Broadcasters who run news and talk studios with few staff need a robotic camera pedestal. It carries a camera, lens, viewfinder and prompter to taught positions, checks itself at small floor marks, and raises, pans and tilts the camera on air. It must move off in any direction without first turning the camera. An operator must be able to take over at a handle.

Floors are level and hard, with people, scenery and loose video cables about. Emergency stops follow ISO 13850. A picture at full zoom must not jump when a move reverses.

The maker is a small machine-building firm that builds each pedestal to order. It has no budget for moulds or casting patterns, and its longest milling travel is 800 mm.

| Need | Target or limit |
|---|---|
| Yearly number | 40 |
| Works cost, without camera, lens and prompter | €28,000 |
| Payload on the head, balanced | 110 kg |
| Lowest lens axis; vertical travel | at most 1,200 mm; at least 650 mm |
| Lift speed | at least 100 mm/s |
| Pan; tilt | 160° each way; 30° up, 20° down |
| Pan and tilt speed | at least 75°/s |
| Pan and tilt free play | none in normal moves |
| Floor speed; emergency stopping distance | at least 0.25 m/s; at most 100 mm |
| Base plan, loom aside (1,000 mm doors) | 1,100 x 1,000 mm |
| Mass with a 45 kg camera load | at most 400 kg |
| Hand push at the handle, full height | 250 N without tipping |
| Supply and data | one 20 mm floor loom: 36 V, 432 W peak, RS-422 |
| Running off the loom | 1.5 h at 150 W |
| 6 mm cable on the floor | pushed aside, not run over |
| Head fixing, shared with other pedestals | four screws on a 111.12 mm circle |
| Camera and lens fixing | 3/8-16 UNC, ISO 1222 |

The designer's answer:

## What the load does

I allow 35 kg for the head, so the column is sized for 145 kg. On that allowance, which the drawn head exceeds, the whole machine weighs 319 kg with a 45 kg camera load and 384 kg with 110 kg. The worst case is full height, with the payload 90 mm beside the pan axis and 250 N at the handle.

## Choosing the layout

| Choice | Alternative | Why it loses |
|---|---|---|
| Three steered wheel pairs | Four steered units | Eight motors instead of six, and one unit needs springing to stay on the floor |
| | Three roller wheels | The rollers' ripple reaches the picture |
| Two-stage column | One stage | The lens sits 590 mm above the column, so the closed column may be 610 mm high; 650 mm of travel leaves no overlap |
| Gas balance | Counterweights | Head and 45 kg load need 80 kg of weights, and the stages add to that: past the 400 kg limit |
| Cradle hung from one side | Fork | A second upright and bearing set, and the load is boxed in |

The wheel units stand 393 mm from the centre, so the tipping edge is 196 mm out. A light load is the worse case: 45 kg shifts the centre of mass 45 × 90 / 319 = 13 mm, and the righting moment is 319 × 9.81 × 0.183 = 573 N m. With the head tilted fully down, the handle's end rises to 1.89 m, so the push gives 250 × 1.89 = 473 N m.

## Wheels that steer without scrubbing

Each unit has two 150 mm polyurethane-treaded halves. One is geared to its motor by 34 and 66 teeth; the other runs free, so the pair does not scrub as it turns. The motor lead passes through the hollow steering spindle to a slip ring, so steering is endless.

The 15 mm steel chassis carries the units. Across the front pillars' countersinks, an even share of the weight gives 1,256 N × 233 mm / 9,200 mm³ = 32 MPa. Six pillars hang the 10 mm floor pan, which carries the column and batteries low down.

## A column that doubles its travel

A ball screw lifts the middle stage by 368.5 mm. Two 3 mm ropes over its sheaves lift the top stage as far again, 737 mm in all. Each stage runs on three size 20 profile rails, two runners to a rail, 60 mm apart. The worst moment gives (250 × 1.43 + 1,422 × 0.133) / 0.06 = 9.1 kN, about half of it on the single rail's runner, against 12.7 kN static.

The middle stage feels twice the top load: 2 × 145 × 9.81 = 2.85 kN, and about 0.7 kN for the stages. Three 14 mm rams at 75 bar push 3 × 154 × 7.5 = 3.46 kN. With the payload off, the surplus is about 2.1 kN upwards, which the motor can still hold. Two pins lock the column down for loading.

## One hub for five joints

Steering, pan and tilt share one spindle, two 6010 bearings and a locknut. At 40 a year this repeats one set-up 200 times, which serves the cost. Tilt loads it most: the payload puts 1,079 × 238/38 = 6.8 kN on the near bearing, below its static rating of about 16 kN.

Pan and tilt gears are split. Four springs of 74 N turn the loose half against the pinion: 4 × 74 × 0.083 = 24.6 N m in pan, 20 N m in tilt. At peak torque the 6 mm fixed half carries drive and preload, (74 + 24.6) / 0.11 = 896 N, about 230 MPa at the pinion's tooth root, so the gears are alloy steel.

A fixed pan stop would end the turn at 171°. A floating ring, carried along for 7.6°, moves the stop to 179°.

## Torque needed and torque available

Inertias and rolling drag are estimates.

| Axis | Needs | Has, rated / peak |
|---|---|---|
| Drive, each | 0.25 m/s in 0.5 s, 2% drag: 89 N × 0.075 = 6.7 N m | 5.1 / 15 N m |
| Steering | off-centre drive at peak: 204 N × 0.0395 = 8.1 N m | 8.7 / 26 N m |
| Lift | up to 0.5 kN up loaded, as the gas expands from 1.4 to 1.57 l; 2.1 kN down without payload | 2.7 / 5.3 kN; brake 6.5 kN |
| Pan | 75°/s in 0.6 s: 20 kg m² × 2.2 rad/s² = 44 N m | 24.6 / 74 N m |
| Tilt | 18 × 2.2, and 12 N m for a load 20 mm too high at 35° = 52 N m | 20 / 60 N m |

Drive and steering use 70 W motors with 26:1 planetary heads. Pan and tilt use 70 W actuators with play-free 50:1 gears and brakes. The lift has a 200 W motor.

## Balancing what the customer brings

The camera plate slides 40 mm back and, with the prompter and its bracket off, 130 mm forward. Slotted hangers lower the platform by 50 mm for tall loads, and the counterweight has a front and a rear place. The tilt axis stands 352 mm above the pan base, so that a lowered platform keeps its full tilt; at 302 mm it would reach only 24° up and 17° down. A third pin holds the cradle level during loading.

## Materials and processes without moulds

| Pieces | Material | Process and its demand |
|---|---|---|
| Chassis, floor pan | S235 | laser, drilled in a jig; flat plates |
| Stage feet, collar, middle head | S355 | laser, drilled |
| Panels, wheel covers, skirts, lower box | DC01, 2 mm | laser, folded or rolled |
| Upper box | S235, 3 mm | laser, folded; two walls stitch-welded to their frame before coating, the rear channel screwed on |
| Spindles, axles, gears | 42CrMo4 | turned, ground or hobbed |
| Masts, carriages, neck, wheel hubs | 6061-T6 | milled or turned; rail seats cut square |
| Deck, cradle plates; pan base, arch plate | 6061-T6 | laser, drilled, recesses milled; milled |
| Head covers | 5052-H32, 1.5 mm | laser, folded |
| Pins, pan bar | stainless 304 | turned; sawn |
| Gear cases, slip-ring caps | PA12 | sintered from powder; no tool |

The longest milled piece is the 610 mm deck. Motors, drivers, guides, screw, cylinders, bearings, batteries, sensors and connectors are bought.

## Power, looms and stopping

The loom gives 12 A at its peak, less than several drives can draw at once, so three 12 V 18 Ah batteries in series cover peaks and runs off the loom. A clamp takes the loom's pull. The head loom hangs in a loop outside; no head lead passes through the column or the pan axis.

Fifteen optical sensors look out above the skirts. They act through a servo board, not the safety relay, so a risk assessment must settle whether they protect people well enough. Three stop buttons open a safety relay: the drivers brake first, then the contactor drops. Three solenoids lower sensors to the floor marks.

## Assembly and service

1. Build the column on the floor pan; add batteries and pillars.
2. Fit the wheel units to the chassis and lower it over the column.
3. Add electrics, panels, skirts and deck.
4. Fit the neck and split pan gear, then the head, cradle and load. An M6 screw keeps each split gear wound until its pinion is in mesh, and then comes out.

Batteries slide out behind their panels. The lift belt goes over its pulley through a 56 mm hole from below.

## Check against the brief

| Target | Verdict |
|---|---|
| 40 a year | No dedicated moulds or patterns; the hours for 40 must still be set against the shop's |
| €28,000 | Not costed; served by cut plate, the common hub and bought drives. The parts list must be priced before release |
| 110 kg payload | Missed as sized. The head must weigh 35 kg; its counterweight, arch plate, platform, cheeks, pan base and camera plate alone make 11 + 10 + 6.5 + 5 + 4 + 3.3 = 40 kg, and the excess comes off the payload. To keep 110 kg, the head must be lightened or the column worked out again for it, and the gas must be charged for the weighed head: 2 × 9.81 / (3 × 154) = 0.042 MPa, or 0.4 bar, more for each extra kg |
| Lens height, travel | Met: 1,123 mm, 737 mm |
| Lift speed | Met: 125 mm/s |
| Pan 160° | Met: 178° |
| Tilt 30° / 20° | Met: 35° / 25°, with the platform up or lowered. Lowered, at 25° down the monitor's edge hangs 612 × sin 25° + 332 × cos 25° = 560 mm below the tilt axis, which is never less than 568 mm above the deck. Turned to the rear at least height, the monitor meets the head loom at about 22° down, so the tilt must be limited there or the loom led lower; at 35° up the counterweight's corner hangs 303 × sin 35° + 205 × cos 35° = 342 mm below the tilt axis, 10 mm clear of the pan base |
| Pan and tilt speed | Met by rating, 90°/s; acceleration at full payload to be tested |
| Free play | Missed in full-payload starts at the ramp above: 44 and 52 N m exceed the springs' 24.6 and 20 N m, so the mesh can open. Gentler moves to be tested. The springs must exceed 44 / (4 × 0.083) = 133 N each in pan and 52 / (4 × 0.068) = 191 N in tilt, by a margin set once the inertias are measured, and the teeth be worked out again for that load |
| Floor speed | Met: 0.3 m/s |
| 100 mm stop | To be tested; needs an even 384 × 0.3² / 0.2 = 173 N. Shorted motors fade as they slow, so they must start at about twice that, and the relay's delay adds travel: work both out from the makers' data, and add wheel brakes if they fall short |
| Base plan | Met: 963 x 905 mm over thumb screws and loom clamp |
| 400 kg | Met: 319 kg with a 35 kg head, which leaves 81 kg for a heavier one |
| 250 N push | Met: 573 against 473 N m |
| Supply and data | Met for 36 V, 432 W and RS-422. Missed for the loom's size: over the floor it is drawn 36 mm thick, in fabric, and must come down to 20 mm |
| 1.5 h off the loom | Met by calculation: half of 648 Wh gives 2.2 h |
| 6 mm cable | To be tested; skirts set 3 mm above the floor. Their ends stand 2.9 mm apart along the panel and 0.6 mm across it, a gap of √(2.9² + 0.6²) = 3 mm, so a cable lying end-on does not fit through, as it would through 15 mm between shorter skirts |
| ISO 13850 stops | Missed for the buttons' places. The buttons latch, and the relay closes only on a manual reset. But they stand 0.42 m above the floor, where the standard advises 0.6 to 1.7 m, and none is at the handle: the three must be raised, one more added at the handle, and the stop circuit tested and its performance level worked out |
| Fixings | Met: four M8 screws on a 111.12 mm circle; 3/8-16 UNC screws, 4.7 mm proud |

Three weak spots stay open. The wheels have no holding brakes, so the pedestal needs a level floor: the buyer must say how level it is, or the drive motors get brakes. The short runner spacing may let the picture sway at full height; the column's stiffness must be worked out, and the runners spread if it is too low. The head loom has only about 60 mm to spare when height, pan and tilt are all at their ends, and must be lengthened if it pulls taut there.

The model that follows still has the weaker springs, and these hold up its release, as do the head's weight, the floor loom's thickness and the stop buttons' places. The gas charge does not: it is set on the finished pedestal.

design.py (build123d, millimetres) builds the pieces and their assembly, and ends with product, the parts list, where each made piece names the folder of its shop programs. Part 1 of 5:

FILE: design.py
"""Robotic studio camera pedestal: three steered wheel units, a two-stage gas-balanced column and a servo pan-tilt head."""

import math
from collections import defaultdict
from contextlib import contextmanager
from functools import cache

from build123d import *


UP, DOWN, EAST, WEST, NORTH, SOUTH = (0, 0, 1), (0, 0, -1), (1, 0, 0), (-1, 0, 0), (0, 1, 0), (0, -1, 0)
ON_BASE = (Align.CENTER, Align.CENTER, Align.MIN)
HANGING = (Align.CENTER, Align.CENTER, Align.MAX)
UNC = 9.525  # 3/8-16 UNC, the ISO 1222 camera screw
PITCH = {3: 0.5, 4: 0.7, 5: 0.8, 6: 1, 8: 1.25, 10: 1.5, UNC: 25.4 / 16}
CORE = {3: 2.5, 4: 3.3, 5: 4.2, 6: 5, 8: 6.8, 10: 8.5, UNC: 8}
CLEARANCE = {3: 3.4, 4: 4.5, 5: 5.5, 6: 6.6, 8: 9, 10: 11, UNC: 10.5}
CAP_HEAD, BUTTON_HEAD = {3: 5.5, 4: 7, 5: 8.5, 6: 10, 8: 13, 10: 16, UNC: 14.3}, {3: 5.7, 4: 7.6, 5: 9.5, 6: 10.5, 8: 14}
SINK = 2.24  # ISO 10642 head diameter over thread diameter
LEAD_IN, PRESS = 0.5, 0.02  # a bearing's seat is that much under its ring
CLINCH = {3: (4.2, 6.3, 1.5), 4: (5.4, 7.9, 2)}  # self-clinching nuts: hole, body, height


def polar(radius, angle, centre=(0, 0)):
    return centre[0] + radius * math.cos(math.radians(angle)), centre[1] + radius * math.sin(math.radians(angle))


def circle_of(diameter, count=4, start=45, centre=(0, 0)):
    return [polar(diameter / 2, start + k * 360 / count, centre) for k in range(count)]


def both_sides(points):
    return [(x, side * y) for x, y in points for side in (1, -1)]


def corners(x, y):
    return both_sides([(x, y), (-x, y)])


# Base
WHEEL_CIRCLE, WHEEL_ANGLES, SIDE_ANGLES = 393, (180, 300, 60), (0, 120, 240)
LOBE_R, SHEET, BEND_R = 133, 2, 2
SIDE = WHEEL_CIRCLE / 2 + LOBE_R * math.cos(math.radians(30))
FLOOR_Z, PLATE = 10, 10  # floor pan
FLOOR_TOP = FLOOR_Z + PLATE
CHASSIS_Z, CHASSIS_T = 212, 15
CHASSIS_TOP = CHASSIS_Z + CHASSIS_T
DECK_SIZE, DECK_Z = (610, 430), 395
DECK_TOP = DECK_Z + PLATE
WELL = (398, 244)
LINER_H, LINER_FLANGE, LINER_EAR, LINER_PLAY = DECK_Z - CHASSIS_TOP - 0.5, 16, 15, 0.3  # shuts the well off from hands and leads
LINER_SCREWS, LINER_SCREW_OUT, LINER_RINGS = ((-185, 0, 185), (-80, 80)), 10.5, ((-110, 90), (0,))  # along the sides and along the ends
CABLE_RING, CABLE_RING_Z = (8, 20, 76), 299
WELL_PILLARS, WELL_PILLAR_D = both_sides([(-160, 142), (115, 142), (218, 112)]), 30
DECK_PILLARS, DECK_PILLAR_D = both_sides([(-235, 150), (230, 170)]), 20
COVER_Z, COVER_SPAN, COVER_SCREWS = 25, 179, (-60, 0, 60)
PANEL_Z, PANEL_HALF, PANEL_SCREWS = 12, 271, (-155, 0, 155)
SIDE_PANEL_TOP, SIDE_PANEL_HALF = 305, 170
REAR_PANEL_TOP, REAR_PANEL_HALF, REAR_WING = 392, 195, 95
EDGE_SCREW_Z = CHASSIS_Z + CHASSIS_T / 2
SKIRT_Z, SKIRT_H, SKIRT_SPAN, SKIRT_HALF, SKIRT_TRAVEL = 3, 65, 170, 271, (-2, 18)  # low enough to sweep a 6 mm video cable aside
THUMB_L, THUMB_Z, THUMB_ANGLES, THUMB_PLACES = 8, 45, (-72, -30, 30, 72), (-232, -75, 75, 232)
HEX_R, HEX_H, HEX_SHIFT, HEX_TURN, HEX_POSTS = 135, 97, -18, 10, both_sides([(0, 88)])
LID_GROMMET_AT, LID_GROMMET, FLAP_GROMMET_Z, FLAP_GROMMET = (-38, 0), (10, 14), 18, (15, 19)  # bore and hole
CAP_R, CAP_H, CAP_WALL, CAP_SINK, CAP_SCREWS = 62, 38, 2.5, 8, both_sides([(0, 42)])
SIDE_BUMPERS, REAR_BUMPERS, LOBE_BUMPERS = (-150, 150), (-205, 205), (-60, 0, 60)  # along the panels, and round the wheel covers in degrees
BUMPER, BUMPER_LAND, BUMPER_EYE_Z, BUMPER_EARS = (18, 30, 14), 7, 102, both_sides([(0, 10)])  # each looks out over its skirt at any setting
BUMPER_SCREW_Z = [BUMPER_EYE_Z + up for _, up in BUMPER_EARS]
SIDE_LAMP, REAR_LAMP, OFF_SWITCH, INPUT_SOCKET = (-57, 146), (22, 364), (-151, 339), (150, 175)
DISPLAY_AT, DISPLAY_SCREWS = (-85, 366), ((-56, 0), (56, 0))
HANGER_TOP, HANGER_KNEE, HANGER_NECK, HANGER_RING, HANGER_GAP = (32, 324), (122, 205), (82, 200), (82, 117), 10
LOOM_CLAMP, LOOM_CLAMP_SCREWS, LOOM_CLAMP_GAP = (50, 30, 36), [(INPUT_SOCKET[0] + t, 120) for t in (-16.5, 16.5)], 19  # DIN 3015, group 3; it takes the floor loom's pull
LOOM_POST, LOOM_POST_SCREWS = (70, 12), [(SIDE - 6, t) for t in (140, 175)]  # backs that clamp between floor pan and chassis
STOP_BUTTONS = both_sides([(-188, 150)]) + [(278, 160)]
DECK_SOCKETS = [(250, 0), (250, 55), (250, 110)]
PANEL_HOLE, PANEL_NOTCH, NUT_ROOM, NUT_WALL = 22.4, (3.2, 12.9), 46, 4  # IEC 60947-5-1, with its notch; the deck is thinned to a panel's thickness there
TANK_AT, TANK_D, TANK_H, TANK_EARS = (-88, -220), 140, 150, circle_of(160, 2, 20)

# Electrics in the base
BATTERY, BATTERIES, STRAP = (181, 77, 167), ((255, 0, 270), (-35, 203, 0), (-35, -203, 180)), (25, 1.5)
BATTERY_POLES = ((-76, 23.5), (76, 23.5))  # plus and minus; each battery has them towards its panel
TARGET_SENSORS, SOLENOID_EAR, SOLENOID_STROKE = ((-232, 0, 90), (-5, 285, 0), (-5, -285, 0)), 21, 8
SERVO_BOARD, SERVO_BOARD_HOLES, SERVO_BOARDS = (80, 120), corners(35, 55), both_sides([(262, 70)])
SERVO_PLUGS = {"supply": (-16, -51), "data": (12, -51), "link": (-17, 51), "peer": (1, 51), "run": (16, 51), "limits": (32, 4), "joystick": (32, 21), "bumpers": (32, 37),
               **{f"axis {k}": (-32, y) for k, y in enumerate((-33, -11, 11, 33), 1)}, **{f"angle {k}": (32, y) for k, y in enumerate((-41, -26.5, -12), 1)}}
TARGET_BOARD, TARGET_BOARD_HOLES, TARGET_BOARD_AT = (90, 60), corners(40, 25), (50, -176)
TARGET_PLUGS = {"supply": (-38, 0), "link": (38, 0), "sensors": [(x, -22) for x in (-22, 0, 22)]}
BOARD_T, BOARD_POST, PLUG_H = 1.6, 10, 7
DRIVER, DRIVERS, DRIVER_EARS = (22, 76, 60), [(-100 + 24 * k, 193) for k in range(7)], both_sides([(0, 45)])
MANAGER, MANAGER_AT, MANAGER_EARS = (76, 60, 40), (-170, 173), ((-45, 0), (45, 0))
RELAY, RELAY_EARS, CONTACTOR_AT, SAFETY_RELAY_AT = (44, 44, 55), ((-29, 0), (29, 0)), (-190, -165), (140, 168)
FUSE, FUSE_EARS, FUSES = (40, 20, 16), ((-26, 0), (26, 0)), {"Battery fuse": (14, 262), "Head fuse": (140, -160), "Logic fuse": (140, -183)}
CHASSIS_CABLE_HOLES, CHASSIS_GROMMET = [(25, -255), (-40, 275), (262, 150), (-236, 62)], (26, 30)
SENSOR, SENSOR_EARS = (26, 14, 10), ((-9, 0), (9, 0))
LOWER_LIMIT_AT, UPPER_LIMIT_AT = (-165, 85), (-120, -131)

# The hub that steering, pan and tilt share; z = 0 is the face of the plate that carries it
HUB_BEARING, BEARING_Z = (50, 80, 16, 60), (-3, 35)  # 6010: bore, outside, width, inner ring
HUB_HOLE, HUB_SCREWS, FLANGE_SCREWS, PILOT_D = 100, circle_of(113), circle_of(78), 40
FLANGE_Z, HUB_TOP, SPINDLE_END, SPINDLE_BORE = -16, 51, 64, 16
MODULE, GEAR_W, BACKLASH = 2, 12, 0.1
WHEEL_TEETH, DRIVE_PINION_TEETH, PINION_TEETH, PAN_TEETH, TILT_TEETH = 66, 34, 20, 110, 90
STEER_CENTRES, PAN_CENTRES, TILT_CENTRES = (MODULE * (z + PINION_TEETH) / 2 for z in (WHEEL_TEETH, PAN_TEETH, TILT_TEETH))
MOTOR_D, MOTOR_L, MOTOR_PILOT, MOTOR_SCREWS, MOTOR_SHAFT, KEY_W, KEY_TOP = 42, 82, 22, circle_of(35), 10, 3, 6.4
ACTUATOR_D, ACTUATOR_L = 48, 125  # pan and tilt; flange and shaft as on the gearmotors
SLIP_RING_D, SLIP_RING_FLANGE, SLIP_RING_SCREWS = 30, 6, circle_of(41, 3, 0)

# Wheel unit
WHEEL_D, RIM_D, TYRE_W, TYRE_Y = 150, 126, 34, 22.5
AXLE_D, WHEEL_BEARING, WHEEL_BEARING_Y = 20, (20, 47, 20.6, 28), 29  # 3204
WEB_T, WEB_SCREWS, DRIVE_MOTOR_AT = 15, ((-32, 0), (32, 0)), (60, 80)
DOWEL, DOWEL_SEAT, WEB_DOWELS = (6, 20), 6.1, ((-47, 0), (47, 0))
AXLE_SPOT, AXLE_SET_SCREW = (6.5, 2), 20
CASE_GAP, CASE_WALL, CASE_SCREWS = 1.5, 1.5, ((-35, 85), (0, 88))
WEB_TOP = CHASSIS_TOP + FLANGE_Z - GEAR_W - WHEEL_D / 2
WHEEL_GEAR_Y = -FLANGE_Z - WEB_T / 2
CLIP_Y, CLIP_GROOVE = WHEEL_BEARING_Y + WHEEL_BEARING[2], (49.5, 1.85)  # for a DIN 472 ring, 47 x 1.75
CABLE_CLAMP, CABLE_CLAMP_SCREW = (28, 30, 27), (9.5, -44)  # DIN 3015, group 1; it turns clear of the steering pinion

# Column: plan sizes are from its own centre, heights are those at its lowest
COLUMN_X, LEAST_HEIGHT, STROKE, HEIGHT = -43, 533, 737, 832
RISE = (HEIGHT - LEAST_HEIGHT) / 2
LOWER_BOX, LOWER_BOX_TOP = (390, 236), 585 - RISE
LID_DROP, LID_SCREW_X, LID_SCREW_DROP = 24, 179, 16
UPPER_BOX, UPPER_T, SEAM = (280, 180), 3, (91, 101)
SEAM_STRIP_X, SEAM_STRIP_Z, SEAM_SCREW_X, SEAM_SCREW_Z = (79, 123), (72, 512), 113, (120, 365, 500)
STRIP_T = 4
TOP_T, TOP_SCREWS = 8, corners(118, 70)
TOP_Z = LEAST_HEIGHT - TOP_T
FOOT_Z, RING_Z, MIDDLE_HEAD_Z, MIDDLE_HEAD = 34, 47, 515, (192, 136, 8)
RAIL, RAIL_SEAT, RAIL_HOLES, RAIL_LAND = (480, 20, 15.5), 20.1, [(25 + 60 * k, 0) for k in range(8)], 7  # ISO 12090 profile rail, size 20
RUNNER, RUNNER_HOLES, RUNNER_PLACES = (50, 42, 28), both_sides([(0, 16)]), (25.5, 85.5)  # along the rail; 145 kg and 250 N at the pan bar put 4.6 kN on one
FIXED_RAILS, FIXED_RAIL_X, FIXED_RAIL_Z = {1: (0,), -1: (-35, 35)}, 50, 33.5  # their y on the rear (1) and the front (-1) face
MIDDLE_RAILS, MIDDLE_RAIL_X, MIDDLE_RAIL_Z = {1: (-45, 45), -1: (0,)}, 92, 41.5
MAST, MAST_WALL, MAST_TOP, BELT_NOTCH = 101.6, 12.7, 508, (52, 14, 6)  # square tube, 4 x 1/2 inch
MAST_SCREWS, MAST_DOWELS = both_sides([(x, (MAST - MAST_WALL) / 2) for x in (-44, -15, 15, 44)]), both_sides([(0, (MAST - MAST_WALL) / 2)])
WALL_T, WALL_HALF, SIDE_T, SIDE_SCREW_Z = 15, 58, 6, (96, 216, 336, 456)
WALL_IN, CARRIAGE_IN = FIXED_RAIL_X + RUNNER[2], MIDDLE_RAIL_X + RUNNER[2]
WALL_X, CARRIAGE_X = WALL_IN + WALL_T / 2, CARRIAGE_IN + WALL_T / 2
WALL_FOOT_SCREWS, WALL_HEAD_SCREWS = corners(WALL_X, 35), corners(WALL_X, 22)
CARRIAGE_HALF, CARRIAGE_H, CARRIAGE_SCREWS, RING_HALF = 75, 80, [(s * CARRIAGE_X, y) for s in (1, -1) for y in (-45, 0, 45)], 70
COLLAR_Z = RING_Z + PLATE + CARRIAGE_H
CYLINDERS, CYLINDER_D, RAM_D, RAM_L, CYLINDER_TOP = [(-64.5, 0), *both_sides([(64.5, 40)])], 25, 14, 471, 485  # 75 bar carries the rated load
PEDESTAL, PEDESTAL_CHANNEL, PEDESTAL_SCREWS = (70, 72, 39), (50, 23), corners(24, 30.5)
SUPPORT_D, SUPPORT_L, SUPPORT_FLANGE, SUPPORT_NUT, SUPPORT_SCREWS = 36, 27, 10, 7, circle_of(44)  # FK12
NUT_Z, NUT_L, NUT_FLANGE, NUT_SCREWS, LEAD = 76, 42, 10, [polar(19, a + b) for a in (0, 180) for b in (-45, 0, 45)], 5  # DIN 69051-5, 16 x 5
SCREW_TOP, SCREW_JOURNAL, PUSH_TUBE_D, PUSH_TUBE_WALL = 494, 12, 50, 10
NUT_BUFFER_L = SCREW_TOP - NUT_Z - NUT_L - STROKE / 2
SHEAVE_R, SHEAVE_Y, SHEAVE_Z, BLOCK, BLOCK_Y, BLOCK_SCREWS = 25, 71, 484, (30, 12, 43), 59, ((-8, 0), (8, 0))
ROPE_ANCHORS, ROPE_ADJUSTERS, ROPE_TAKE_UP = both_sides([(-SHEAVE_R, SHEAVE_Y)]), both_sides([(SHEAVE_R, SHEAVE_Y)]), 5
PAD_T, BUFFERS, PADS = RING_Z - FOOT_Z - PLATE, both_sides([(0, 95)]), both_sides([(0, 76)])
TOP_BUFFER_D = 20
TOP_BUFFER_Z = RING_Z + PLATE + STROKE / 2 + TOP_BUFFER_D / 2
PULLEY_R, BELT_CENTRES, LIFT_MOTOR_L = 20.1, 195, 210  # HTD 5M, 26 teeth; endless belt 520-5M-9
MOUNT, MOUNT_CHANNEL, MOUNT_SLOTS, LIFT_MOTOR_SCREWS, LIFT_PILOT = (70, 96, 22), (58, 14), corners(22, 39), circle_of(70), 50
MOUNT_CORNER, BELT_TAKE_UP = 4, 4
PULLEY_W, PULLEY_BORE, PULLEY_FLAT, BELT_HOLE = 12, 10, 4, 56
FOOT_SIDE_SCREWS, FOOT_END_SCREWS = (-150, 0, 150), (-85, 85)
RING_SIDE_SCREWS, RING_END_SCREW = (-115, -45, 45), 62
LOCK_X, LOCK_Z, LOCK_Y, PIN_D, PIN_THROW = (-140, 150), 418, 124, 12, 20  # near the deck's pillars
LUG, LUG_SCREWS = (44, 30, 26), ((-15, 0), (15, 0))
PIN_SHANK, PIN_KNOB = PIN_THROW + LUG[1], 15
PIN_SENSORS = [(x + 20, LOCK_Y + PIN_SHANK + PIN_KNOB / 2, 90) for x in LOCK_X]  # each sees its pin's knob while that is drawn back

# Head
PAN_ANGLE, PAN_RANGE, TILT_RANGE = 14, 178, [-35, 25]  # the monitor clears the deck at least height, even with the platform lowered
NECK_D, NECK_H, NECK_RIM, NECK_SCREWS, PAN_GEAR_SCREWS = 140, 60, 104, circle_of(111.12), circle_of(120, 4, 0)
HEAD_HALF, PAN_TOP, PAN_H, PAN_FRONT, PAN_WALL, PAN_CORNER = 133, 920, 53, -175, 12, 12
ARCH_SCREWS_X, UNDER_SCREWS = (-100, -35, 35, 100), ((20, -169), (127, -150), polar(127, 80))
SPLIT_T, SPLIT_PLAY, PAN_SPLIT, TILT_SPLIT = 6, 0.1, (132, 83), (92, 68)  # each gear's loose half: its hub's diameter and its springs' radius
SPRING, SPRING_POCKET, POCKET_CORNER = dict(wire=1.25, outer=8, active_coils=5.5, free_length=20, fitted_length=15), (20, 12, 4.2), 2  # 74 N each: 24 N m in pan, 20 in tilt
PAN_SETUP, TILT_SETUP = polar(96, 45), polar(TILT_SPLIT[1], 45)  # an M6 screw here keeps the loose half wound until the pinion is in mesh, and is then taken out
STOP_RING, STOP_TAB, STOP_PIN_R, STOP_PIN_ANGLE = (164, 10), (106, 12), 72, 45  # a ring that is carried a few degrees along lets the pan run nearly a full turn
SLEEVE_D, SLEEVE_L, SLEEVE_DROP, SLEEVE_FOOT = 16, 28, 37, HEAD_HALF - PAN_WALL - 0.5
SLEEVE_TIP = math.hypot(SLEEVE_FOOT - SLEEVE_L, SLEEVE_D / 2)
RING_FLOAT = PAN_RANGE + 1 - 180 + math.degrees(math.asin(SLEEVE_D / 2 / SLEEVE_TIP) + math.asin(STOP_TAB[1] / 2 / SLEEVE_TIP))
TILT_Z, ARCH_R, ARCH_Y, ARCH_T = 1272, 143, -105, 35
ARCH_DROP = TILT_Z - PAN_TOP
GEAR_ROOMS = ((0, 0), 96), ((0, -TILT_CENTRES), 27)  # middle and radius, for gear and pinion
GUARD_R, GUARD_SCREWS = 124, [(0, 112), (0, -146)]
HEAD_BOARD_AT, HEAD_DRIVERS = (-72, -205), ((55, -205), (90, -205))
CHEEK_T, CHEEK_SCREWS, SKIN = 12, (40, -120, -330), 1.5
CHEEK_X = HEAD_HALF - CHEEK_T / 2
UPPER_SKIN = [(0, 68), (72, 59), (94, 12), (94, -40), (109, -80)]  # out from the arch plate, up from the tilt axis
BOX_SKIN = [(109, -80), (199, -80), (229, -136), (229, -372), (72, -372)]
UPPER_SCREW_H, BOX_SCREW_H, BOX_LAMPS = -12, (-148, -247, -347), (-94, -41, 80)
PANEL_AT, CONNECTOR_PANEL, CONNECTOR_SCREWS = (22, -270), (186, 96), corners(87, 42)
COAX_SOCKETS, PLUGGED_SOCKETS = [(-22 + 19 * k, 25) for k in range(4)], [(18, -16), (60, -16)]
HEAD_SOCKET, HEAD_SWITCH, SERVICE_PORT, LENS_PORT = (-62, -18), (-18, -14), (-61, 27), (-98, -262)
SHELL_E, SHELL_B, SHELL_H, JACK_POST = (19.3, 25), (41.3, 47.04), 10.7, 2.845  # IEC 60807 D-subminiature: rear shell and hole pitch of 9 and 25 poles; 4-40 UNC
DOOR_AT, DOOR = (46, -192), (18, 50)

# Cradle and load; heights are from the tilt axis
TILT_BOSS, ARM_T = 25, 20
PLATFORM_Y = ARCH_Y - FLANGE_Z + TILT_BOSS + ARM_T
PLATFORM_X, PLATFORM_FAR, PLATFORM_Z, LENS_Y, LENS_Z = (-295, 345), 170, -110, 90, 150
SLIDE_X, SLIDE_W, SLIDE_SCREWS, SLIDE_TRAVEL = (-160, 440), 110, (0, 100), (-130, 40)
SLIDE_Z = PLATFORM_Z + ARM_T
ARM_SHOULDER, ARM_KNEE, ARM_FOOT = (42, 56), (110, -75), -145
HANGER, HANGERS, HANGER_SCREWS, HANGER_SCREW_Z, PLATFORM_DROP = (46, 20, 94), (-59, 59), (-11, 11), -58, 50  # the platform is lowered on these to balance a tall load
FLANK_ANGLE = math.degrees(math.atan2(ARM_KNEE[0] - ARM_SHOULDER[0], ARM_SHOULDER[1] - ARM_KNEE[1]))  # the way that the arm's slanted edge faces
FLANK, PIN_WALL = Vector(ARM_KNEE).dot(Vector(polar(1, FLANK_ANGLE))), LUG[2] - (LOCK_Z - DECK_TOP)
TILT_LOCK = polar(111, FLANK_ANGLE - 90, polar(FLANK - PIN_WALL, FLANK_ANGLE))  # holds the cradle level while it is loaded
TILT_LOCK_BACK = (TILT_LOCK[0], PLATFORM_Y - ARM_T + PIN_SHANK + PIN_KNOB + CAP_HEAD[8] / 2)  # a screw head here keeps the pin captive
STOP_R, STOP_D, STOP_L = 112, 30, 24  # the arm's flanks meet these one degree past the range
STOP_ANGLE = FLANK_ANGLE - math.degrees(math.acos((FLANK + STOP_D / 2) / STOP_R)) + 1
TILT_STOPS = [polar(STOP_R, STOP_ANGLE + TILT_RANGE[1]), polar(STOP_R, 180 - STOP_ANGLE + TILT_RANGE[0])]
CAMERA_Z = SLIDE_Z + ARM_T
CAMERA_X, CAMERA_W, CAMERA_TOP, CAMERA_SCREWS, LENS_SCREWS = (125, 447), 172, 241, (200, 380), (-130, -100)
CAMERA_SLOTS, SLOT_LEDGE, CAMERA_SCREW_L, CAMERA_SOCKET = ((-145, -85), (170, 410)), 8, 12.7, 7  # ISO 1222: the screws stand 4.7 proud
FINDER_X, FINDER_SCREWS, FINDER_TILT, FINDER_PIVOT, FINDER_HALF = 216, ((-72, 0), (72, 0)), 20, (68, 104), 74
WEIGHT, WEIGHT_AT, WEIGHT_SCREWS = (150, 210, 45), (228, 65), ((-40, 0), (40, 0))
FRONT_WEIGHT_AT = (-220, 65)  # where the weight stands in for the prompter
PROMPTER_HALF, MONITOR_HALF, BRACKET_FOOT_SCREWS = 170, 155, (-60, 0, 60)
HOOD_SCREWS, MONITOR_SCREWS = [(s * 140, z) for s in (1, -1) for z in (80, 250)], [(s * 125, z) for s in (1, -1) for z in (-68, -122)]
BAR_D, BAR_SEAT, BAR_WALL, BAR_L, BAR_X, BAR_DROOP, BAR_RISE, BAR_CLAMP = 25, 25.1, 2, 345, 330, 6, 30, (60, 34, 62)
BAR_DOWEL, BAR_DOWEL_X, DOWEL_HOLE = (8, 24), -20, 8.1  # keeps the clamp from turning


def spot(point, way=UP):
    """A place whose z axis points the given way."""
    return Location(Plane(point, z_dir=way))


def spots(points, z, way=UP, about=(0, 0)):
    return [spot((about[0] + x, about[1] + y, z), way) for x, y in points]


def radial(radius, angles, z):
    return [spot((*polar(radius, a), z), (*polar(1, a), 0)) for a in angles]


def carried(frames, points):
    """The plan places of points that ride on each of the frames."""
    return [tuple((f * Pos(*p)).position)[:2] for f in frames for p in points]


def outline(points):
    """A flat face through (x, y) corners; a third number rounds that corner."""
    runs = []
    for before, here, after in zip(points[-1:] + points[:-1], points, points[1:] + points[:1]):
        corner = Vector(*here[:2])
        if len(here) < 3:
            runs.append([corner])
            continue
        back, on = (Vector(*before[:2]) - corner).normalized(), (Vector(*after[:2]) - corner).normalized()
        half = math.acos(back.dot(on)) / 2
        reach = here[2] / math.tan(half)
        runs.append([corner + back * reach, corner + (back + on).normalized() * (here[2] / math.sin(half) - here[2]), corner + on * reach])
    edges = []
    for run, following in zip(runs, runs[1:] + runs[:1]):
        if len(run) == 3:
            edges.append(Edge.make_three_point_arc(*run))
        if (following[0] - run[-1]).length > 1e-6:
            edges.append(Edge.make_line(run[-1], following[0]))
    face = Face(Wire(edges))
    return face if face.normal_at().Z > 0 else -face


def mirrored(half):
    """The corners of an outline that is symmetric about x."""
    return half + [(p[0], -p[1], *p[2:]) for p in half[::-1]]


def folded(skin, t, radius=BEND_R):
    """The section of a sheet that lies to the left of the line skin; a third number is that bend's own inner radius."""
    ways = [(Vector(*b[:2]) - Vector(*a[:2])).normalized() for a, b in zip(skin, skin[1:])]
    near, far = [], []
    for point, come, go in zip(skin, ways[:1] + ways, ways + ways[-1:]):
        shift = Vector(*point[:2]) + Vector(-come.Y - go.Y, come.X + go.X) * (t / (1 + come.dot(go)))
        turn, inner = come.cross(go).Z, point[2] if len(point) > 2 else radius
        radii = [(), ()] if abs(turn) < 1e-9 else [(inner + t,), (inner,)] if turn > 0 else [(inner,), (inner + t,)]
        near.append((*point[:2], *radii[0]))
        far.append((shift.X, shift.Y, *radii[1]))
    return outline(near + far[::-1])


def chamfered(profile):
    """The (r, z) corners of a turned profile; a third number chamfers that corner."""
    result = []
    for before, here, after in zip(profile[-1:] + profile[:-1], profile, profile[1:] + profile[:1]):
        corner = Vector(*here[:2])
        result += [tuple(corner + (Vector(*p[:2]) - corner).normalized() * here[2])[:2] for p in (before, after)] if len(here) > 2 else [here]
    return result


def turn_profile(profile, mode=Mode.ADD):
    revolve(Plane.XZ * outline(chamfered(profile)), Axis.Z, mode=mode)


def drill(diameter, places, depth):
    with Locations(*places):
        Cylinder(diameter / 2, depth, align=HANGING, mode=Mode.SUBTRACT)


def clear(size, places, depth):
    drill(CLEARANCE[size], places, depth)


def countersink(size, places, depth):
    clear(size, places, depth)
    with Locations(*places):
        Cone(size / 2, size * SINK / 2, size * (SINK - 1) / 2, align=HANGING, mode=Mode.SUBTRACT)


def lead_in(diameter, places):
    with Locations(*places):
        Cone(diameter / 2, diameter / 2 + LEAD_IN, LEAD_IN, align=HANGING, mode=Mode.SUBTRACT)


def tap(size, places, depth):
    """A thread right through."""
    drill(size, places, depth)


def drill_blind(diameter, places, depth):
    tool = Solid.revolve(Plane.XZ * outline([(0, 0), (diameter / 2, 0), (diameter / 2, -depth), (0, -depth - 0.3 * diameter)]), 360, Axis.Z)
    with Locations(*places):
        add(tool, mode=Mode.SUBTRACT)


def clinch_hole(size, places, depth):
    drill(CLINCH[size][0], places, depth)


def tap_blind(size, places, depth):
    """A thread of that depth in a hole drilled three pitches deeper."""
    core, end = CORE[size] / 2, depth + 3 * PITCH[size]
    tool = Solid.revolve(Plane.XZ * outline([(0, 0), (size / 2, 0), (size / 2, -depth), (core, -depth), (core, -end), (0, -end - 0.6 * core)]), 360, Axis.Z)
    with Locations(*places):
        add(tool, mode=Mode.SUBTRACT)


@cache
def teeth(count):
    """The outline of a 20 degree involute spur gear with a tooth on +x."""
    pitch = MODULE * count / 2
    base, root, tip = pitch * math.cos(math.radians(20)), pitch - 1.25 * MODULE, pitch + MODULE
    involute = lambda r: math.tan(math.acos(base / r)) - math.acos(base / r)
    half = lambda r: math.degrees((math.pi * MODULE / 2 - BACKLASH) / (2 * pitch) + involute(pitch) - involute(max(r, base)))
    edges, low = [], max(base, root)
    for k in range(count):
        at = lambda r, side, tooth=k: polar(r, tooth * 360 / count + side * half(r))
        for side in (-1, 1):
            edges.append(Edge.make_three_point_arc(at(low, side), at(pitch, side), at(tip, side)))
            if low > root:
                edges.append(Edge.make_line(at(root, side), at(low, side)))
        edges += [Edge.make_three_point_arc(at(tip, -1), at(tip, 0), at(tip, 1)), Edge.make_line(at(root, 1), at(root, -1, k + 1))]
    face = Face(Wire(edges))
    return face if face.normal_at().Z > 0 else -face


def tip_r(count):
    return MODULE * (count + 2) / 2


def meshing(gear, pinion, bearing):
    """The turn of a pinion that lies at that bearing from a gear with a tooth on +x."""
    return bearing + 180 + 180 / pinion + bearing * gear / pinion


def rail_frames(rails, x, z, only=None):
    """The foot of each rail's seat, with x up the rail and z out of the mast; only picks the rear (1) or the front (-1) ones."""
    return [Location(Plane((side * x, y, z), UP, (side, 0, 0))) for side, ys in rails.items() for y in ys if only in (None, side)]


def runner_screws(frames):
    """Their heads, on the outside of the wall or plate that the runners carry."""
    return [frame * p for frame in frames for along in RUNNER_PLACES for p in spots(RUNNER_HOLES, RUNNER[2] + WALL_T, UP, (along, 0))]


def fixed_rails(only=None):
    return rail_frames(FIXED_RAILS, FIXED_RAIL_X, FIXED_RAIL_Z, only)


def middle_rails(only=None):
    return rail_frames(MIDDLE_RAILS, MIDDLE_RAIL_X, MIDDLE_RAIL_Z, only)


def plan_frames(places):
    return [Pos(x, y) * Rot(0, 0, angle) for x, y, angle in places]


APOTHEM, FLAPS = HEX_R * math.cos(math.radians(30)), [Pos(HEX_SHIFT, 0) * Rot(0, 0, HEX_TURN + 30 + 60 * k) for k in range(6)]
CABLE_FLAP = FLAPS[2] * Pos(APOTHEM, 0, FLAP_GROMMET_Z)
WHEEL_UNITS = [Rot(0, 0, a) * Pos(WHEEL_CIRCLE, 0) for a in WHEEL_ANGLES]
COLUMN = Pos(COLUMN_X, 0)
LINER_FACES = [(Rot(0, 0, a) * Pos(WELL[1 - k] / 2, 0, CHASSIS_TOP), k) for a, k in ((90, 0), (270, 0), (0, 1), (180, 1))]  # two sides (0) and two ends (1), x out of the well
PANEL_FACE = Plane.YZ.offset(SHEET)  # a panel's outer face: across, up, out

# Turned profiles: (r, z) or (r, z, chamfer)
SEAT_R, SHOULDER_R = (HUB_BEARING[1] - PRESS) / 2, 37
SEATS = [(SEAT_R, HUB_TOP, 0.5), (SEAT_R, BEARING_Z[1]), (SHOULDER_R, BEARING_Z[1]), (SHOULDER_R, BEARING_Z[0] + HUB_BEARING[2]), (SEAT_R, BEARING_Z[0] + HUB_BEARING[2]), (SEAT_R, BEARING_Z[0], 0.5)]
HOUSING = [(HUB_HOLE / 2 - 0.1, BEARING_Z[0], 0.5), (HUB_HOLE / 2 - 0.1, 0), (63, 0, 0.5), (63, PLATE, 0.5), (48, PLATE), (48, HUB_TOP, 1)] + SEATS
NECK_STEP = BEARING_Z[0] + STOP_RING[1] + 2 * SPLIT_PLAY
NECK = [(NECK_RIM / 2 - 0.03, BEARING_Z[0] - 2, 0.5), (NECK_RIM / 2 - 0.03, BEARING_Z[0]), (PAN_SPLIT[0] / 2, BEARING_Z[0], 0.5), (PAN_SPLIT[0] / 2, NECK_STEP), (NECK_D / 2, NECK_STEP, 0.5),
        (NECK_D / 2, BEARING_Z[0] + NECK_H, 0.5), (SEAT_R, BEARING_Z[0] + NECK_H, 0.5)] + SEATS[1:-1] + [(SEAT_R, BEARING_Z[0] - 2, 0.5)]
SPINDLE_R, LOCKNUT_PITCH, RELIEF = HUB_BEARING[0] / 2, 1.5, (48.5, 51.5, 23.8)  # M50 x 1.5 for a KM10 locknut above the relief
SPINDLE = [(PILOT_D / 2 - 0.025, FLANGE_Z - 6, 0.5), (PILOT_D / 2 - 0.025, FLANGE_Z), (49, FLANGE_Z, 0.5), (49, FLANGE_Z + PLATE, 0.5), (29, FLANGE_Z + PLATE), (29, BEARING_Z[0]),
           (SPINDLE_R, BEARING_Z[0]), (SPINDLE_R, SPINDLE_END, 1.2), (SPINDLE_BORE / 2, SPINDLE_END, 0.5), (SPINDLE_BORE / 2, FLANGE_Z - 6, 0.5)]
GEAR_FACE = WHEEL_GEAR_Y + GEAR_W
WHEEL_HUB = [(PILOT_D / 2 - 0.025, GEAR_FACE - 6, 0.5), (PILOT_D / 2 - 0.025, GEAR_FACE), (50, GEAR_FACE), (50, TYRE_Y), (RIM_D / 2, TYRE_Y, 1), (RIM_D / 2, TYRE_Y + TYRE_W, 1),
             ((WHEEL_BEARING[1] - PRESS) / 2, TYRE_Y + TYRE_W, 1), ((WHEEL_BEARING[1] - PRESS) / 2, WHEEL_BEARING_Y), (16, WHEEL_BEARING_Y), (16, GEAR_FACE - 6, 0.5)]
PAN_GEAR = [(PAN_SPLIT[0] / 2, 0, 0.5), (PAN_SPLIT[0] / 2, SPLIT_T), (tip_r(PAN_TEETH), SPLIT_T), (tip_r(PAN_TEETH), GEAR_W), (NECK_RIM / 2, GEAR_W, 0.5), (NECK_RIM / 2, 0, 0.5)]
TILT_GEAR = [(TILT_SPLIT[0] / 2, 0, 0.5), (TILT_SPLIT[0] / 2, SPLIT_T), (tip_r(TILT_TEETH), SPLIT_T), (tip_r(TILT_TEETH), GEAR_W), (49, GEAR_W),
             (49, TILT_BOSS, 0.5), (PILOT_D / 2 - 0.15, TILT_BOSS), (PILOT_D / 2 - 0.15, TILT_BOSS + 5, 0.5),
             (12, TILT_BOSS + 5, 0.5), (12, 7), (PILOT_D / 2, 7), (PILOT_D / 2, 0, 0.5)]
LOCK_PIN = [(0, 0), (PIN_D / 2 - 0.03, 0, 1), (PIN_D / 2 - 0.03, PIN_SHANK), (11, PIN_SHANK, 1), (11, PIN_SHANK + PIN_KNOB, 1), (0, PIN_SHANK + PIN_KNOB)]


def sleeve(bore, outside, length, edge=0.3):
    return [(outside / 2, 0, edge), (outside / 2, length, edge), (bore / 2, length, edge), (bore / 2, 0, edge)]


def gear_blank(count, bore, width=GEAR_W):
    return [(tip_r(count), 0), (tip_r(count), width), (bore / 2, width, 0.5), (bore / 2, 0, 0.5)]


def rod(diameter, length):
    return [(0, 0), (diameter / 2, 0, 0.5), (diameter / 2, length, 0.5), (0, length)]


AXLE_L = 2 * (WHEEL_BEARING_Y + WHEEL_BEARING[2] - 0.3)
AXLE = rod(AXLE_D - 0.02, AXLE_L)
WELL_PILLAR, DECK_PILLAR = rod(WELL_PILLAR_D, CHASSIS_Z - FLOOR_TOP), rod(DECK_PILLAR_D, DECK_Z - CHASSIS_TOP)
SPACER, HUB_SPACER = sleeve(AXLE_D + 0.2, 26, WHEEL_BEARING_Y - WEB_T / 2), sleeve(HUB_BEARING[0] + 0.2, 58, BEARING_Z[1] - BEARING_Z[0] - HUB_BEARING[2])
PUSH_TUBE = sleeve(PUSH_TUBE_D - 2 * PUSH_TUBE_WALL, PUSH_TUBE_D, MIDDLE_HEAD_Z - NUT_Z - NUT_FLANGE, 0.5)


# ---------------------------------------------------------------- base

def side_corners(distance):
    """The six ends of the base's straight sides."""
    half = WHEEL_CIRCLE * math.sin(math.radians(60)) - LOBE_R / 2
    return carried([Rot(0, 0, a) for a in SIDE_ANGLES], [(distance, -half), (distance, half)])


def liner_screws(k):
    return [(LINER_SCREW_OUT, along) for along in LINER_SCREWS[k]]


def panel_hole():
    """For a 22 mm operator or socket, with the notch that keeps it from turning."""
    with BuildSketch(mode=Mode.PRIVATE) as hole:
        Circle(PANEL_HOLE / 2)
        Rectangle(*PANEL_NOTCH, align=(Align.CENTER, Align.MIN))
    return hole.sketch


def gearmotor_seat(centre, top):
    """A gearhead's pilot hole and its four screws in a wall 15 thick whose motor side is at top."""
    drill(MOTOR_PILOT, spots([centre], top), CHASSIS_T)
    countersink(4, spots(MOTOR_SCREWS, top - CHASSIS_T, DOWN, centre), CHASSIS_T)


@cache
def make_chassis_plate():
    with BuildPart() as plate:
        with BuildSketch():
            add(outline(side_corners(SIDE)))
            with Locations(*WHEEL_UNITS):
                Circle(LOBE_R)
                Circle(HUB_HOLE / 2, mode=Mode.SUBTRACT)
            RectangleRounded(*WELL, 5, mode=Mode.SUBTRACT)
            with Locations(*CHASSIS_CABLE_HOLES):
                Circle(CHASSIS_GROMMET[1] / 2, mode=Mode.SUBTRACT)
        extrude(amount=CHASSIS_T)
        for centre in carried(WHEEL_UNITS, [(-STEER_CENTRES, 0)]):
            gearmotor_seat(centre, CHASSIS_T)
        tap(6, spots(carried(WHEEL_UNITS, HUB_SCREWS) + carried([Pos(*TANK_AT)], TANK_EARS), CHASSIS_T), CHASSIS_T)
        tap(5, spots(carried(WHEEL_UNITS, HEX_POSTS), CHASSIS_T), CHASSIS_T)
        countersink(10, spots(WELL_PILLARS, CHASSIS_T), CHASSIS_T)
        countersink(8, spots(DECK_PILLARS, 0, DOWN), CHASSIS_T)
        small = carried([Pos(*p) for p in SERVO_BOARDS], SERVO_BOARD_HOLES) + carried([Pos(*TARGET_BOARD_AT)], TARGET_BOARD_HOLES) + carried([Pos(*p) for p in DRIVERS], DRIVER_EARS)
        small += carried([Pos(*MANAGER_AT)], MANAGER_EARS) + carried([Pos(*CONTACTOR_AT), Pos(*SAFETY_RELAY_AT)], RELAY_EARS) + carried([Pos(*p) for p in FUSES.values()], FUSE_EARS)
        tap_blind(3, spots(small, CHASSIS_T), 9)
        tap(4, spots([p for face, k in LINER_FACES for p in carried([face], liner_screws(k))], CHASSIS_T), CHASSIS_T)
        clear(6, spots(LOOM_POST_SCREWS, CHASSIS_T), CHASSIS_T)
        tap_blind(5, [unit * p for unit in WHEEL_UNITS for p in radial(LOBE_R, COVER_SCREWS, CHASSIS_T / 2)], 10)
        tap_blind(5, [Rot(0, 0, a) * spot((SIDE, t, CHASSIS_T / 2), EAST) for a in SIDE_ANGLES for t in PANEL_SCREWS], 10)
    return plate.part


@cache
def make_floor_pan():
    column = lambda points: carried([COLUMN], points)
    with BuildPart() as pan:
        with BuildSketch() as plan:
            add(outline(carried([Rot(0, 0, a) for a in SIDE_ANGLES], [(SIDE, -245), (SIDE, 245)])))
            with Locations(*WHEEL_UNITS):
                Circle(LOBE_R, mode=Mode.SUBTRACT)
            fillet(plan.vertices(), 4)
            with Locations(*plan_frames(TARGET_SENSORS)):
                Circle(12, mode=Mode.SUBTRACT)
            with Locations(*[frame * Pos(*p) for frame in plan_frames(BATTERIES) for p in both_sides([(0, (BATTERY[1] + PLATE) / 2)])]):
                SlotCenterToCenter(STRAP[0] + 1, PLATE, mode=Mode.SUBTRACT)
            with Locations(COLUMN):
                Circle(BELT_HOLE / 2, mode=Mode.SUBTRACT)  # the belt is slipped over the screw's pulley from below
        extrude(amount=PLATE)
        countersink(10, spots(WELL_PILLARS, 0, DOWN), PLATE)
        countersink(6, spots(column(MAST_SCREWS), 0, DOWN), PLATE)
        drill(DOWEL[0] - PRESS, spots(column(MAST_DOWELS), PLATE), PLATE)
        clear(6, spots(LOOM_POST_SCREWS, PLATE), PLATE)
        tap(5, spots(column(PEDESTAL_SCREWS), PLATE), PLATE)
        tap(8, spots(column(CYLINDERS), PLATE), PLATE)
        tap(6, spots(column(BUFFERS + ROPE_ANCHORS + carried([Pos(BELT_CENTRES, 0)], MOUNT_SLOTS)), PLATE), PLATE)
        tap(4, spots(carried(plan_frames(TARGET_SENSORS), [(-SOLENOID_EAR, 0), (SOLENOID_EAR, 0)]), PLATE), PLATE)
        tap(3, spots(SENSOR_EARS, PLATE, UP, LOWER_LIMIT_AT), PLATE)
    return pan.part


def tapped_rod(profile, size, depth):
    with BuildPart() as bar:
        turn_profile(profile)
        tap_blind(size, [spot((0, 0, 0), DOWN), spot((0, 0, profile[-1][1]))], depth)
    return bar.part


@cache
def make_well_pillar():
    return tapped_rod(WELL_PILLAR, 10, 24)


@cache
def make_deck_pillar():
    return tapped_rod(DECK_PILLAR, 8, 23)


@cache
def make_deck():
    with BuildPart() as deck:
        with BuildSketch():
            RectangleRounded(*DECK_SIZE, 6)
            RectangleRounded(*WELL, 5, mode=Mode.SUBTRACT)
        extrude(amount=PLATE)
        for at in STOP_BUTTONS + DECK_SOCKETS:
            extrude(Pos(*at) * panel_hole(), PLATE, mode=Mode.SUBTRACT)
        drill(NUT_ROOM, spots(STOP_BUTTONS + DECK_SOCKETS, 0, DOWN), PLATE - NUT_WALL)
        countersink(8, spots(DECK_PILLARS, PLATE), PLATE)
        tap(5, spots(carried([Pos(x, LOCK_Y + LUG[1] / 2) for x in LOCK_X], LUG_SCREWS), PLATE), PLATE)
        tap(3, spots(carried([Pos(*UPPER_LIMIT_AT), *plan_frames(PIN_SENSORS)], SENSOR_EARS), 0, DOWN), PLATE)
        drill(5.5, spots([p[:2] for p in PIN_SENSORS], PLATE), PLATE)
    return deck.part


def liner_panel(k, half):
    """Stands on its flange, with its inner face on x = 0."""
    extrude(Plane.XZ * folded([(0, LINER_H), (0, 0), (LINER_FLANGE, 0)], SHEET), half, both=True)
    clear(4, spots(liner_screws(k), SHEET), SHEET)


@cache
def make_well_liner_side():
    half = WELL[0] / 2 + SHEET
    with BuildPart() as liner:
        liner_panel(0, half)
        with Locations((0, half, LINER_H), (0, -half, LINER_H)):  # for the end panels' ears
            Box(2 * SHEET, 2 * (SHEET + LINER_PLAY), LINER_EAR + LINER_PLAY, align=HANGING, mode=Mode.SUBTRACT)
        with Locations((0, UPPER_LIMIT_AT[0], LINER_H)):  # the upper limit sensor looks through here
            Box(2 * SHEET, 16, SENSOR[2], align=HANGING, mode=Mode.SUBTRACT)
    return liner.part


@cache
def make_well_liner_end():
    with BuildPart() as liner:
        liner_panel(1, WELL[1] / 2 - LINER_PLAY)
        with Locations((SHEET / 2, 0, LINER_H)):
            Box(SHEET, WELL[1] + 2 * SHEET, LINER_EAR, align=HANGING)
    return liner.part


@cache
def make_loom_post():
    """Lies behind the rear panel, in that panel's across and up."""
    left, right, step, shoulder = INPUT_SOCKET[0] - LOOM_POST[0] / 2, INPUT_SOCKET[0] + LOOM_POST[0] / 2, HANGER_KNEE[0] + 8, HANGER_KNEE[1] - 8
    with BuildPart() as bar:
        with BuildSketch():
            add(outline([(left, FLOOR_TOP), (right, FLOOR_TOP), (right, CHASSIS_Z), (step, CHASSIS_Z), (step, shoulder, 3), (left, shoulder, 3)]))
            with Locations(INPUT_SOCKET):
                Circle(17, mode=Mode.SUBTRACT)
        extrude(amount=LOOM_POST[1])
        tap(6, spots(LOOM_CLAMP_SCREWS, LOOM_POST[1]), LOOM_POST[1])
        tap_blind(6, [spot((t, z, LOOM_POST[1] / 2), way) for _, t in LOOM_POST_SCREWS for z, way in ((FLOOR_TOP, SOUTH), (CHASSIS_Z, NORTH))], 13)
    return bar.part


def arc_band(radius, span):
    """The plan of a rolled sheet with that inner radius."""
    ends = [[polar(r, a) for a in (-span / 2, 0, span / 2)] for r in (radius, radius + SHEET)]
    return Face(Wire([Edge.make_three_point_arc(*ends[1]), Edge.make_line(ends[1][2], ends[0][2]), Edge.make_three_point_arc(*ends[0][::-1]), Edge.make_line(ends[0][0], ends[1][0])]))


@cache
def make_wheel_cover():
    with BuildPart() as cover:
        extrude(Pos(0, 0, COVER_Z) * arc_band(LOBE_R, COVER_SPAN), CHASSIS_TOP - COVER_Z, dir=UP)
        clear(5, radial(LOBE_R + 2 * SHEET, COVER_SCREWS, EDGE_SCREW_Z), 3 * SHEET)
        clinch_hole(4, radial(LOBE_R + 2 * SHEET, THUMB_ANGLES, THUMB_Z), 3 * SHEET)
        clear(3, [p for z in BUMPER_SCREW_Z for p in radial(LOBE_R + 2 * SHEET, LOBE_BUMPERS, z)], 3 * SHEET)
        drill(7, radial(LOBE_R + 2 * SHEET, LOBE_BUMPERS, BUMPER_EYE_Z), 3 * SHEET)
    return cover.part


@cache
def make_gear_cover():
    flat = APOTHEM - SHEET - BEND_R
    width = 2 * flat * math.tan(math.radians(30)) - 2
    skin = [(flat, HEX_H - SHEET), (APOTHEM - SHEET, HEX_H - SHEET), (APOTHEM - SHEET, 0)]
    with BuildPart() as cover:
        with BuildSketch(Plane.XY.offset(HEX_H - SHEET)):
            add(outline(carried(FLAPS, [(flat, -width / 2), (flat, width / 2)])))
            Circle(SLIP_RING_D / 2 + 0.5, mode=Mode.SUBTRACT)
        extrude(amount=SHEET)
        for flap in FLAPS:
            extrude(flap * (Plane.XZ * folded(skin, SHEET)), width / 2, both=True)
        drill(LID_GROMMET[1], spots([LID_GROMMET_AT], HEX_H), SHEET)
        drill(FLAP_GROMMET[1], [CABLE_FLAP * Location(Plane.YZ)], SHEET)
        clear(5, spots(HEX_POSTS, HEX_H), SHEET)
        clinch_hole(4, spots(CAP_SCREWS, HEX_H), SHEET)
        clear(3, spots(SLIP_RING_SCREWS, HEX_H), SHEET)
    return cover.part

@cache
def make_slip_ring_cap():
    with BuildPart() as cap:
        with BuildSketch() as plan:
            RegularPolygon(CAP_R, 6, rotation=HEX_TURN)
            fillet(plan.vertices(), 5)
        extrude(amount=CAP_H)
        chamfer(cap.edges().group_by(Axis.Z)[-1], 1.5)
        with Locations((0, 0, CAP_H)):
            Cylinder(20, 12, align=ON_BASE)
        chamfer(cap.edges().group_by(Axis.Z)[-1], 1.5)
        with BuildSketch() as room:
            RegularPolygon(CAP_R - CAP_WALL / math.cos(math.radians(30)), 6, rotation=HEX_TURN)
            fillet(room.vertices(), 3)
            with Locations(*CAP_SCREWS):
                Circle(7, mode=Mode.SUBTRACT)
        extrude(amount=CAP_H - CAP_WALL, mode=Mode.SUBTRACT)
        Cylinder(20 - CAP_WALL, CAP_H + 12 - CAP_WALL, align=ON_BASE, mode=Mode.SUBTRACT)
        clear(4, spots(CAP_SCREWS, CAP_H), CAP_H)
        drill(8.5, spots(CAP_SCREWS, CAP_H), CAP_SINK)
    return cap.part


def on_panel(points, out=0):
    return [Location(PANEL_FACE) * Pos(across, up, out) for across, up in points]


def panel_holes(bumpers):
    clear(5, on_panel([(t, EDGE_SCREW_Z) for t in PANEL_SCREWS]), SHEET)
    clinch_hole(4, on_panel([(t, THUMB_Z) for t in THUMB_PLACES]), SHEET)
    clear(3, on_panel([(t, z) for t in bumpers for z in BUMPER_SCREW_Z]), SHEET)
    drill(7, on_panel([(t, BUMPER_EYE_Z) for t in bumpers]), SHEET)


@cache
def make_side_panel():
    half = [(PANEL_HALF, PANEL_Z, 2), (PANEL_HALF, CHASSIS_TOP, 2), (SIDE_PANEL_HALF + 30, CHASSIS_TOP, 5), (SIDE_PANEL_HALF, SIDE_PANEL_TOP, 10)]
    with BuildPart() as panel:
        extrude(Plane.YZ * outline(half + [(-p[0], *p[1:]) for p in half[::-1]]), SHEET)
        panel_holes(SIDE_BUMPERS)
        drill(8.3, on_panel([SIDE_LAMP]), SHEET)
    return panel.part


@cache
def make_rear_panel():
    inside, wing_z = REAR_PANEL_HALF - SHEET, CHASSIS_TOP + 3
    with BuildPart() as panel:
        with BuildSketch(Plane.YZ):
            add(outline([(-PANEL_HALF, PANEL_Z, 2), (PANEL_HALF, PANEL_Z, 2), (PANEL_HALF, CHASSIS_TOP, 2), (-PANEL_HALF, CHASSIS_TOP, 2)]))
            with Locations((0, CHASSIS_TOP)):
                Rectangle(2 * inside - 16, 8)
        extrude(amount=SHEET)
        extrude(Pos(0, 0, wing_z) * folded([(-REAR_WING, inside), (0, inside), (0, -inside), (-REAR_WING, -inside)], SHEET), REAR_PANEL_TOP - wing_z)
        panel_holes(REAR_BUMPERS)
        drill(8.3, on_panel([REAR_LAMP, OFF_SWITCH]), SHEET)
        extrude(on_panel([INPUT_SOCKET])[0] * panel_hole(), -SHEET, mode=Mode.SUBTRACT)
        clear(6, on_panel(LOOM_CLAMP_SCREWS), SHEET)
        drill(14, on_panel([DISPLAY_AT]), SHEET)
        clinch_hole(3, on_panel(carried([Pos(*DISPLAY_AT)], DISPLAY_SCREWS)), SHEET)
        clinch_hole(4, on_panel([HANGER_TOP, HANGER_KNEE]), SHEET)
    return panel.part


def skirt_slots(frames):
    """Upright slots for the thumb screws; each frame stands on the skirt with x pointing out."""
    for frame in frames:
        with BuildSketch(Plane(frame * Location(Plane.YZ)), mode=Mode.PRIVATE) as slot:
            with Locations((0, THUMB_Z - sum(SKIRT_TRAVEL) / 2)):
                SlotCenterToCenter(SKIRT_TRAVEL[1] - SKIRT_TRAVEL[0], CLEARANCE[4], rotation=90)
        yield slot.sketch


ROUND_SLOTS = [Rot(0, 0, a) * Pos(LOBE_R + SHEET, 0) for a in THUMB_ANGLES]


def skirt(plan, frames):
    slots = list(skirt_slots(frames))
    with BuildPart() as guard:
        extrude(Pos(0, 0, SKIRT_Z) * plan, SKIRT_H, dir=UP)
        for slot in slots:
            extrude(slot, 2 * SHEET, both=True, mode=Mode.SUBTRACT)
    return guard.part


@cache
def make_wheel_skirt():
    return skirt(arc_band(LOBE_R + SHEET, COVER_SPAN - 1), ROUND_SLOTS)  # ends 3 mm from the straight skirts, too near for a cable to pass


@cache
def make_rear_skirt():
    return skirt(folded([(0, SKIRT_HALF), (0, -SKIRT_HALF)], SHEET), [Pos(0, t) for t in THUMB_PLACES])


@cache
def make_front_skirt():
    """Round the front wheel and along both sides."""
    r, sides = LOBE_R + SHEET, [Pos(-WHEEL_CIRCLE, 0) * Rot(0, 0, a) * Pos(SIDE + SHEET, 0) for a in (60, -60)]
    shoulder, lean = (r, r * math.tan(math.radians(SKIRT_SPAN / 4))), 90 + SKIRT_SPAN / 2
    gap = SIDE + SHEET - WHEEL_CIRCLE / 2 - Vector(shoulder).dot(Vector(polar(1, 60)))
    waist = polar(gap / math.cos(math.radians(lean - 60)), lean, shoulder)
    skin = mirrored([carried(sides[:1], [(0, SKIRT_HALF)])[0], waist, (*shoulder, r)])
    return skirt(folded(skin, SHEET), ROUND_SLOTS + [side * Pos(0, t) for side in sides for t in THUMB_PLACES])


@cache
def make_loom_hanger():
    path = [HANGER_TOP, HANGER_KNEE, HANGER_NECK, HANGER_RING]
    with BuildPart() as hanger:
        with BuildSketch():
            for a, b in zip(path, path[1:]):
                middle = (Vector(a) + Vector(b)) / 2
                SlotCenterPoint(middle, b, 9)
            with Locations(HANGER_TOP, HANGER_KNEE):
                Circle(8)
            with Locations(HANGER_RING):
                Circle(19)
                Circle(11, mode=Mode.SUBTRACT)
        extrude(amount=3)
        clear(4, spots([HANGER_TOP, HANGER_KNEE], 3), 3)
    return hanger.part


def bare_board(size, holes):
    with BuildPart() as board:
        Box(*size, BOARD_T, align=ON_BASE)
        drill(3.2, spots(holes, BOARD_T), BOARD_T)
    return board.part


@cache
def make_servo_board():
    return bare_board(SERVO_BOARD, SERVO_BOARD_HOLES)


@cache
def make_targeting_board():
    return bare_board(TARGET_BOARD, TARGET_BOARD_HOLES)


# ---------------------------------------------------------------- hubs, gears and wheels

@cache
def make_bearing_housing():
    with BuildPart() as housing:
        turn_profile(HOUSING)
        clear(6, spots(HUB_SCREWS, PLATE), PLATE)
    return housing.part


@cache
def make_spindle():
    with BuildPart() as spindle:
        turn_profile(SPINDLE)
        turn_profile([(RELIEF[2], RELIEF[0]), (SPINDLE_R + 1, RELIEF[0]), (SPINDLE_R + 1, RELIEF[1]), (RELIEF[2], RELIEF[1])], Mode.SUBTRACT)
        tap(8, spots(FLANGE_SCREWS, FLANGE_Z, DOWN), PLATE)
    return spindle.part


@cache
def make_hub_spacer():
    """Stands between the inner rings, so that press and locknut bear on a solid stack."""
    with BuildPart() as spacer:
        turn_profile(HUB_SPACER)
    return spacer.part


def cut_teeth(count, bore, width=GEAR_W):
    extrude(teeth(count), width)
    turn_profile([(0, 0), (bore / 2 + 0.5, 0), (bore / 2, 0.5), (bore / 2, width - 0.5), (bore / 2 + 0.5, width), (0, width)], Mode.SUBTRACT)


@cache
def make_wheel_gear():
    """Steers a wheel unit, or drives its wheel."""
    with BuildPart() as gear:
        cut_teeth(WHEEL_TEETH, PILOT_D)
        countersink(8, spots(FLANGE_SCREWS, 0, DOWN) + spots(WEB_SCREWS, GEAR_W), GEAR_W)
        tap(6, spots([CABLE_CLAMP_SCREW], GEAR_W), GEAR_W)
        drill(DOWEL[0] - PRESS, spots(WEB_DOWELS, GEAR_W), GEAR_W)
    return gear.part


def keyed_pinion(count):
    with BuildPart() as gear:
        cut_teeth(count, MOTOR_SHAFT)
        Box(KEY_TOP, KEY_W, GEAR_W, align=(Align.MIN, Align.CENTER, Align.MIN), mode=Mode.SUBTRACT)  # DIN 6885 keyway
    return gear.part


@cache
def make_pinion():
    return keyed_pinion(PINION_TEETH)


@cache
def make_drive_pinion():
    return keyed_pinion(DRIVE_PINION_TEETH)


def spring_places(split):
    """The middles of a split gear's four springs, which lie along y."""
    return [Rot(0, 0, a) * Pos(split[1], 0) for a in range(0, 360, 90)]


def spring_pockets(split, side):
    """The pockets of the fixed half (1) and of the loose half (-1) are staggered, so that each spring has one end on either half."""
    shift = side * (SPRING_POCKET[0] - SPRING["fitted_length"]) / 2
    with BuildSketch(mode=Mode.PRIVATE) as pockets:
        with Locations(*[at * Pos(0, shift) for at in spring_places(split)]):
            RectangleRounded(SPRING_POCKET[1], SPRING_POCKET[0], POCKET_CORNER)
    return pockets.sketch


def fixed_half(profile, count, split):
    turn_profile(profile)
    extrude(teeth(count), 2 * TILT_BOSS, mode=Mode.INTERSECT)
    extrude(Pos(0, 0, SPLIT_T) * spring_pockets(split, 1), SPRING_POCKET[2], mode=Mode.SUBTRACT)


def loose_half(count, split):
    """Its springs turn it against the back flanks of the pinion's teeth, which takes the play out of the mesh."""
    cut_teeth(count, split[0] + SPLIT_PLAY, SPLIT_T - SPLIT_PLAY)
    extrude(Pos(0, 0, SPLIT_T - SPLIT_PLAY) * spring_pockets(split, -1), -SPRING_POCKET[2], mode=Mode.SUBTRACT)


@cache
def make_pan_gear():
    with BuildPart() as gear:
        fixed_half(PAN_GEAR, PAN_TEETH, PAN_SPLIT)
        countersink(6, spots(PAN_GEAR_SCREWS, GEAR_W), GEAR_W)
        tap(6, spots([PAN_SETUP], GEAR_W), GEAR_W)
    return gear.part


@cache
def make_pan_scissor_gear():
    with BuildPart() as gear:
        loose_half(PAN_TEETH, PAN_SPLIT)
        clear(6, spots([PAN_SETUP], SPLIT_T), SPLIT_T)
    return gear.part


@cache
def make_tilt_gear():
    with BuildPart() as gear:
        fixed_half(TILT_GEAR, TILT_TEETH, TILT_SPLIT)
        clear(8, spots(FLANGE_SCREWS, TILT_BOSS), TILT_BOSS)
        clear(6, spots([TILT_SETUP], GEAR_W), GEAR_W)
    return gear.part


@cache
def make_tilt_scissor_gear():
    with BuildPart() as gear:
        loose_half(TILT_TEETH, TILT_SPLIT)
        tap(6, spots([TILT_SETUP], SPLIT_T), SPLIT_T)
    return gear.part
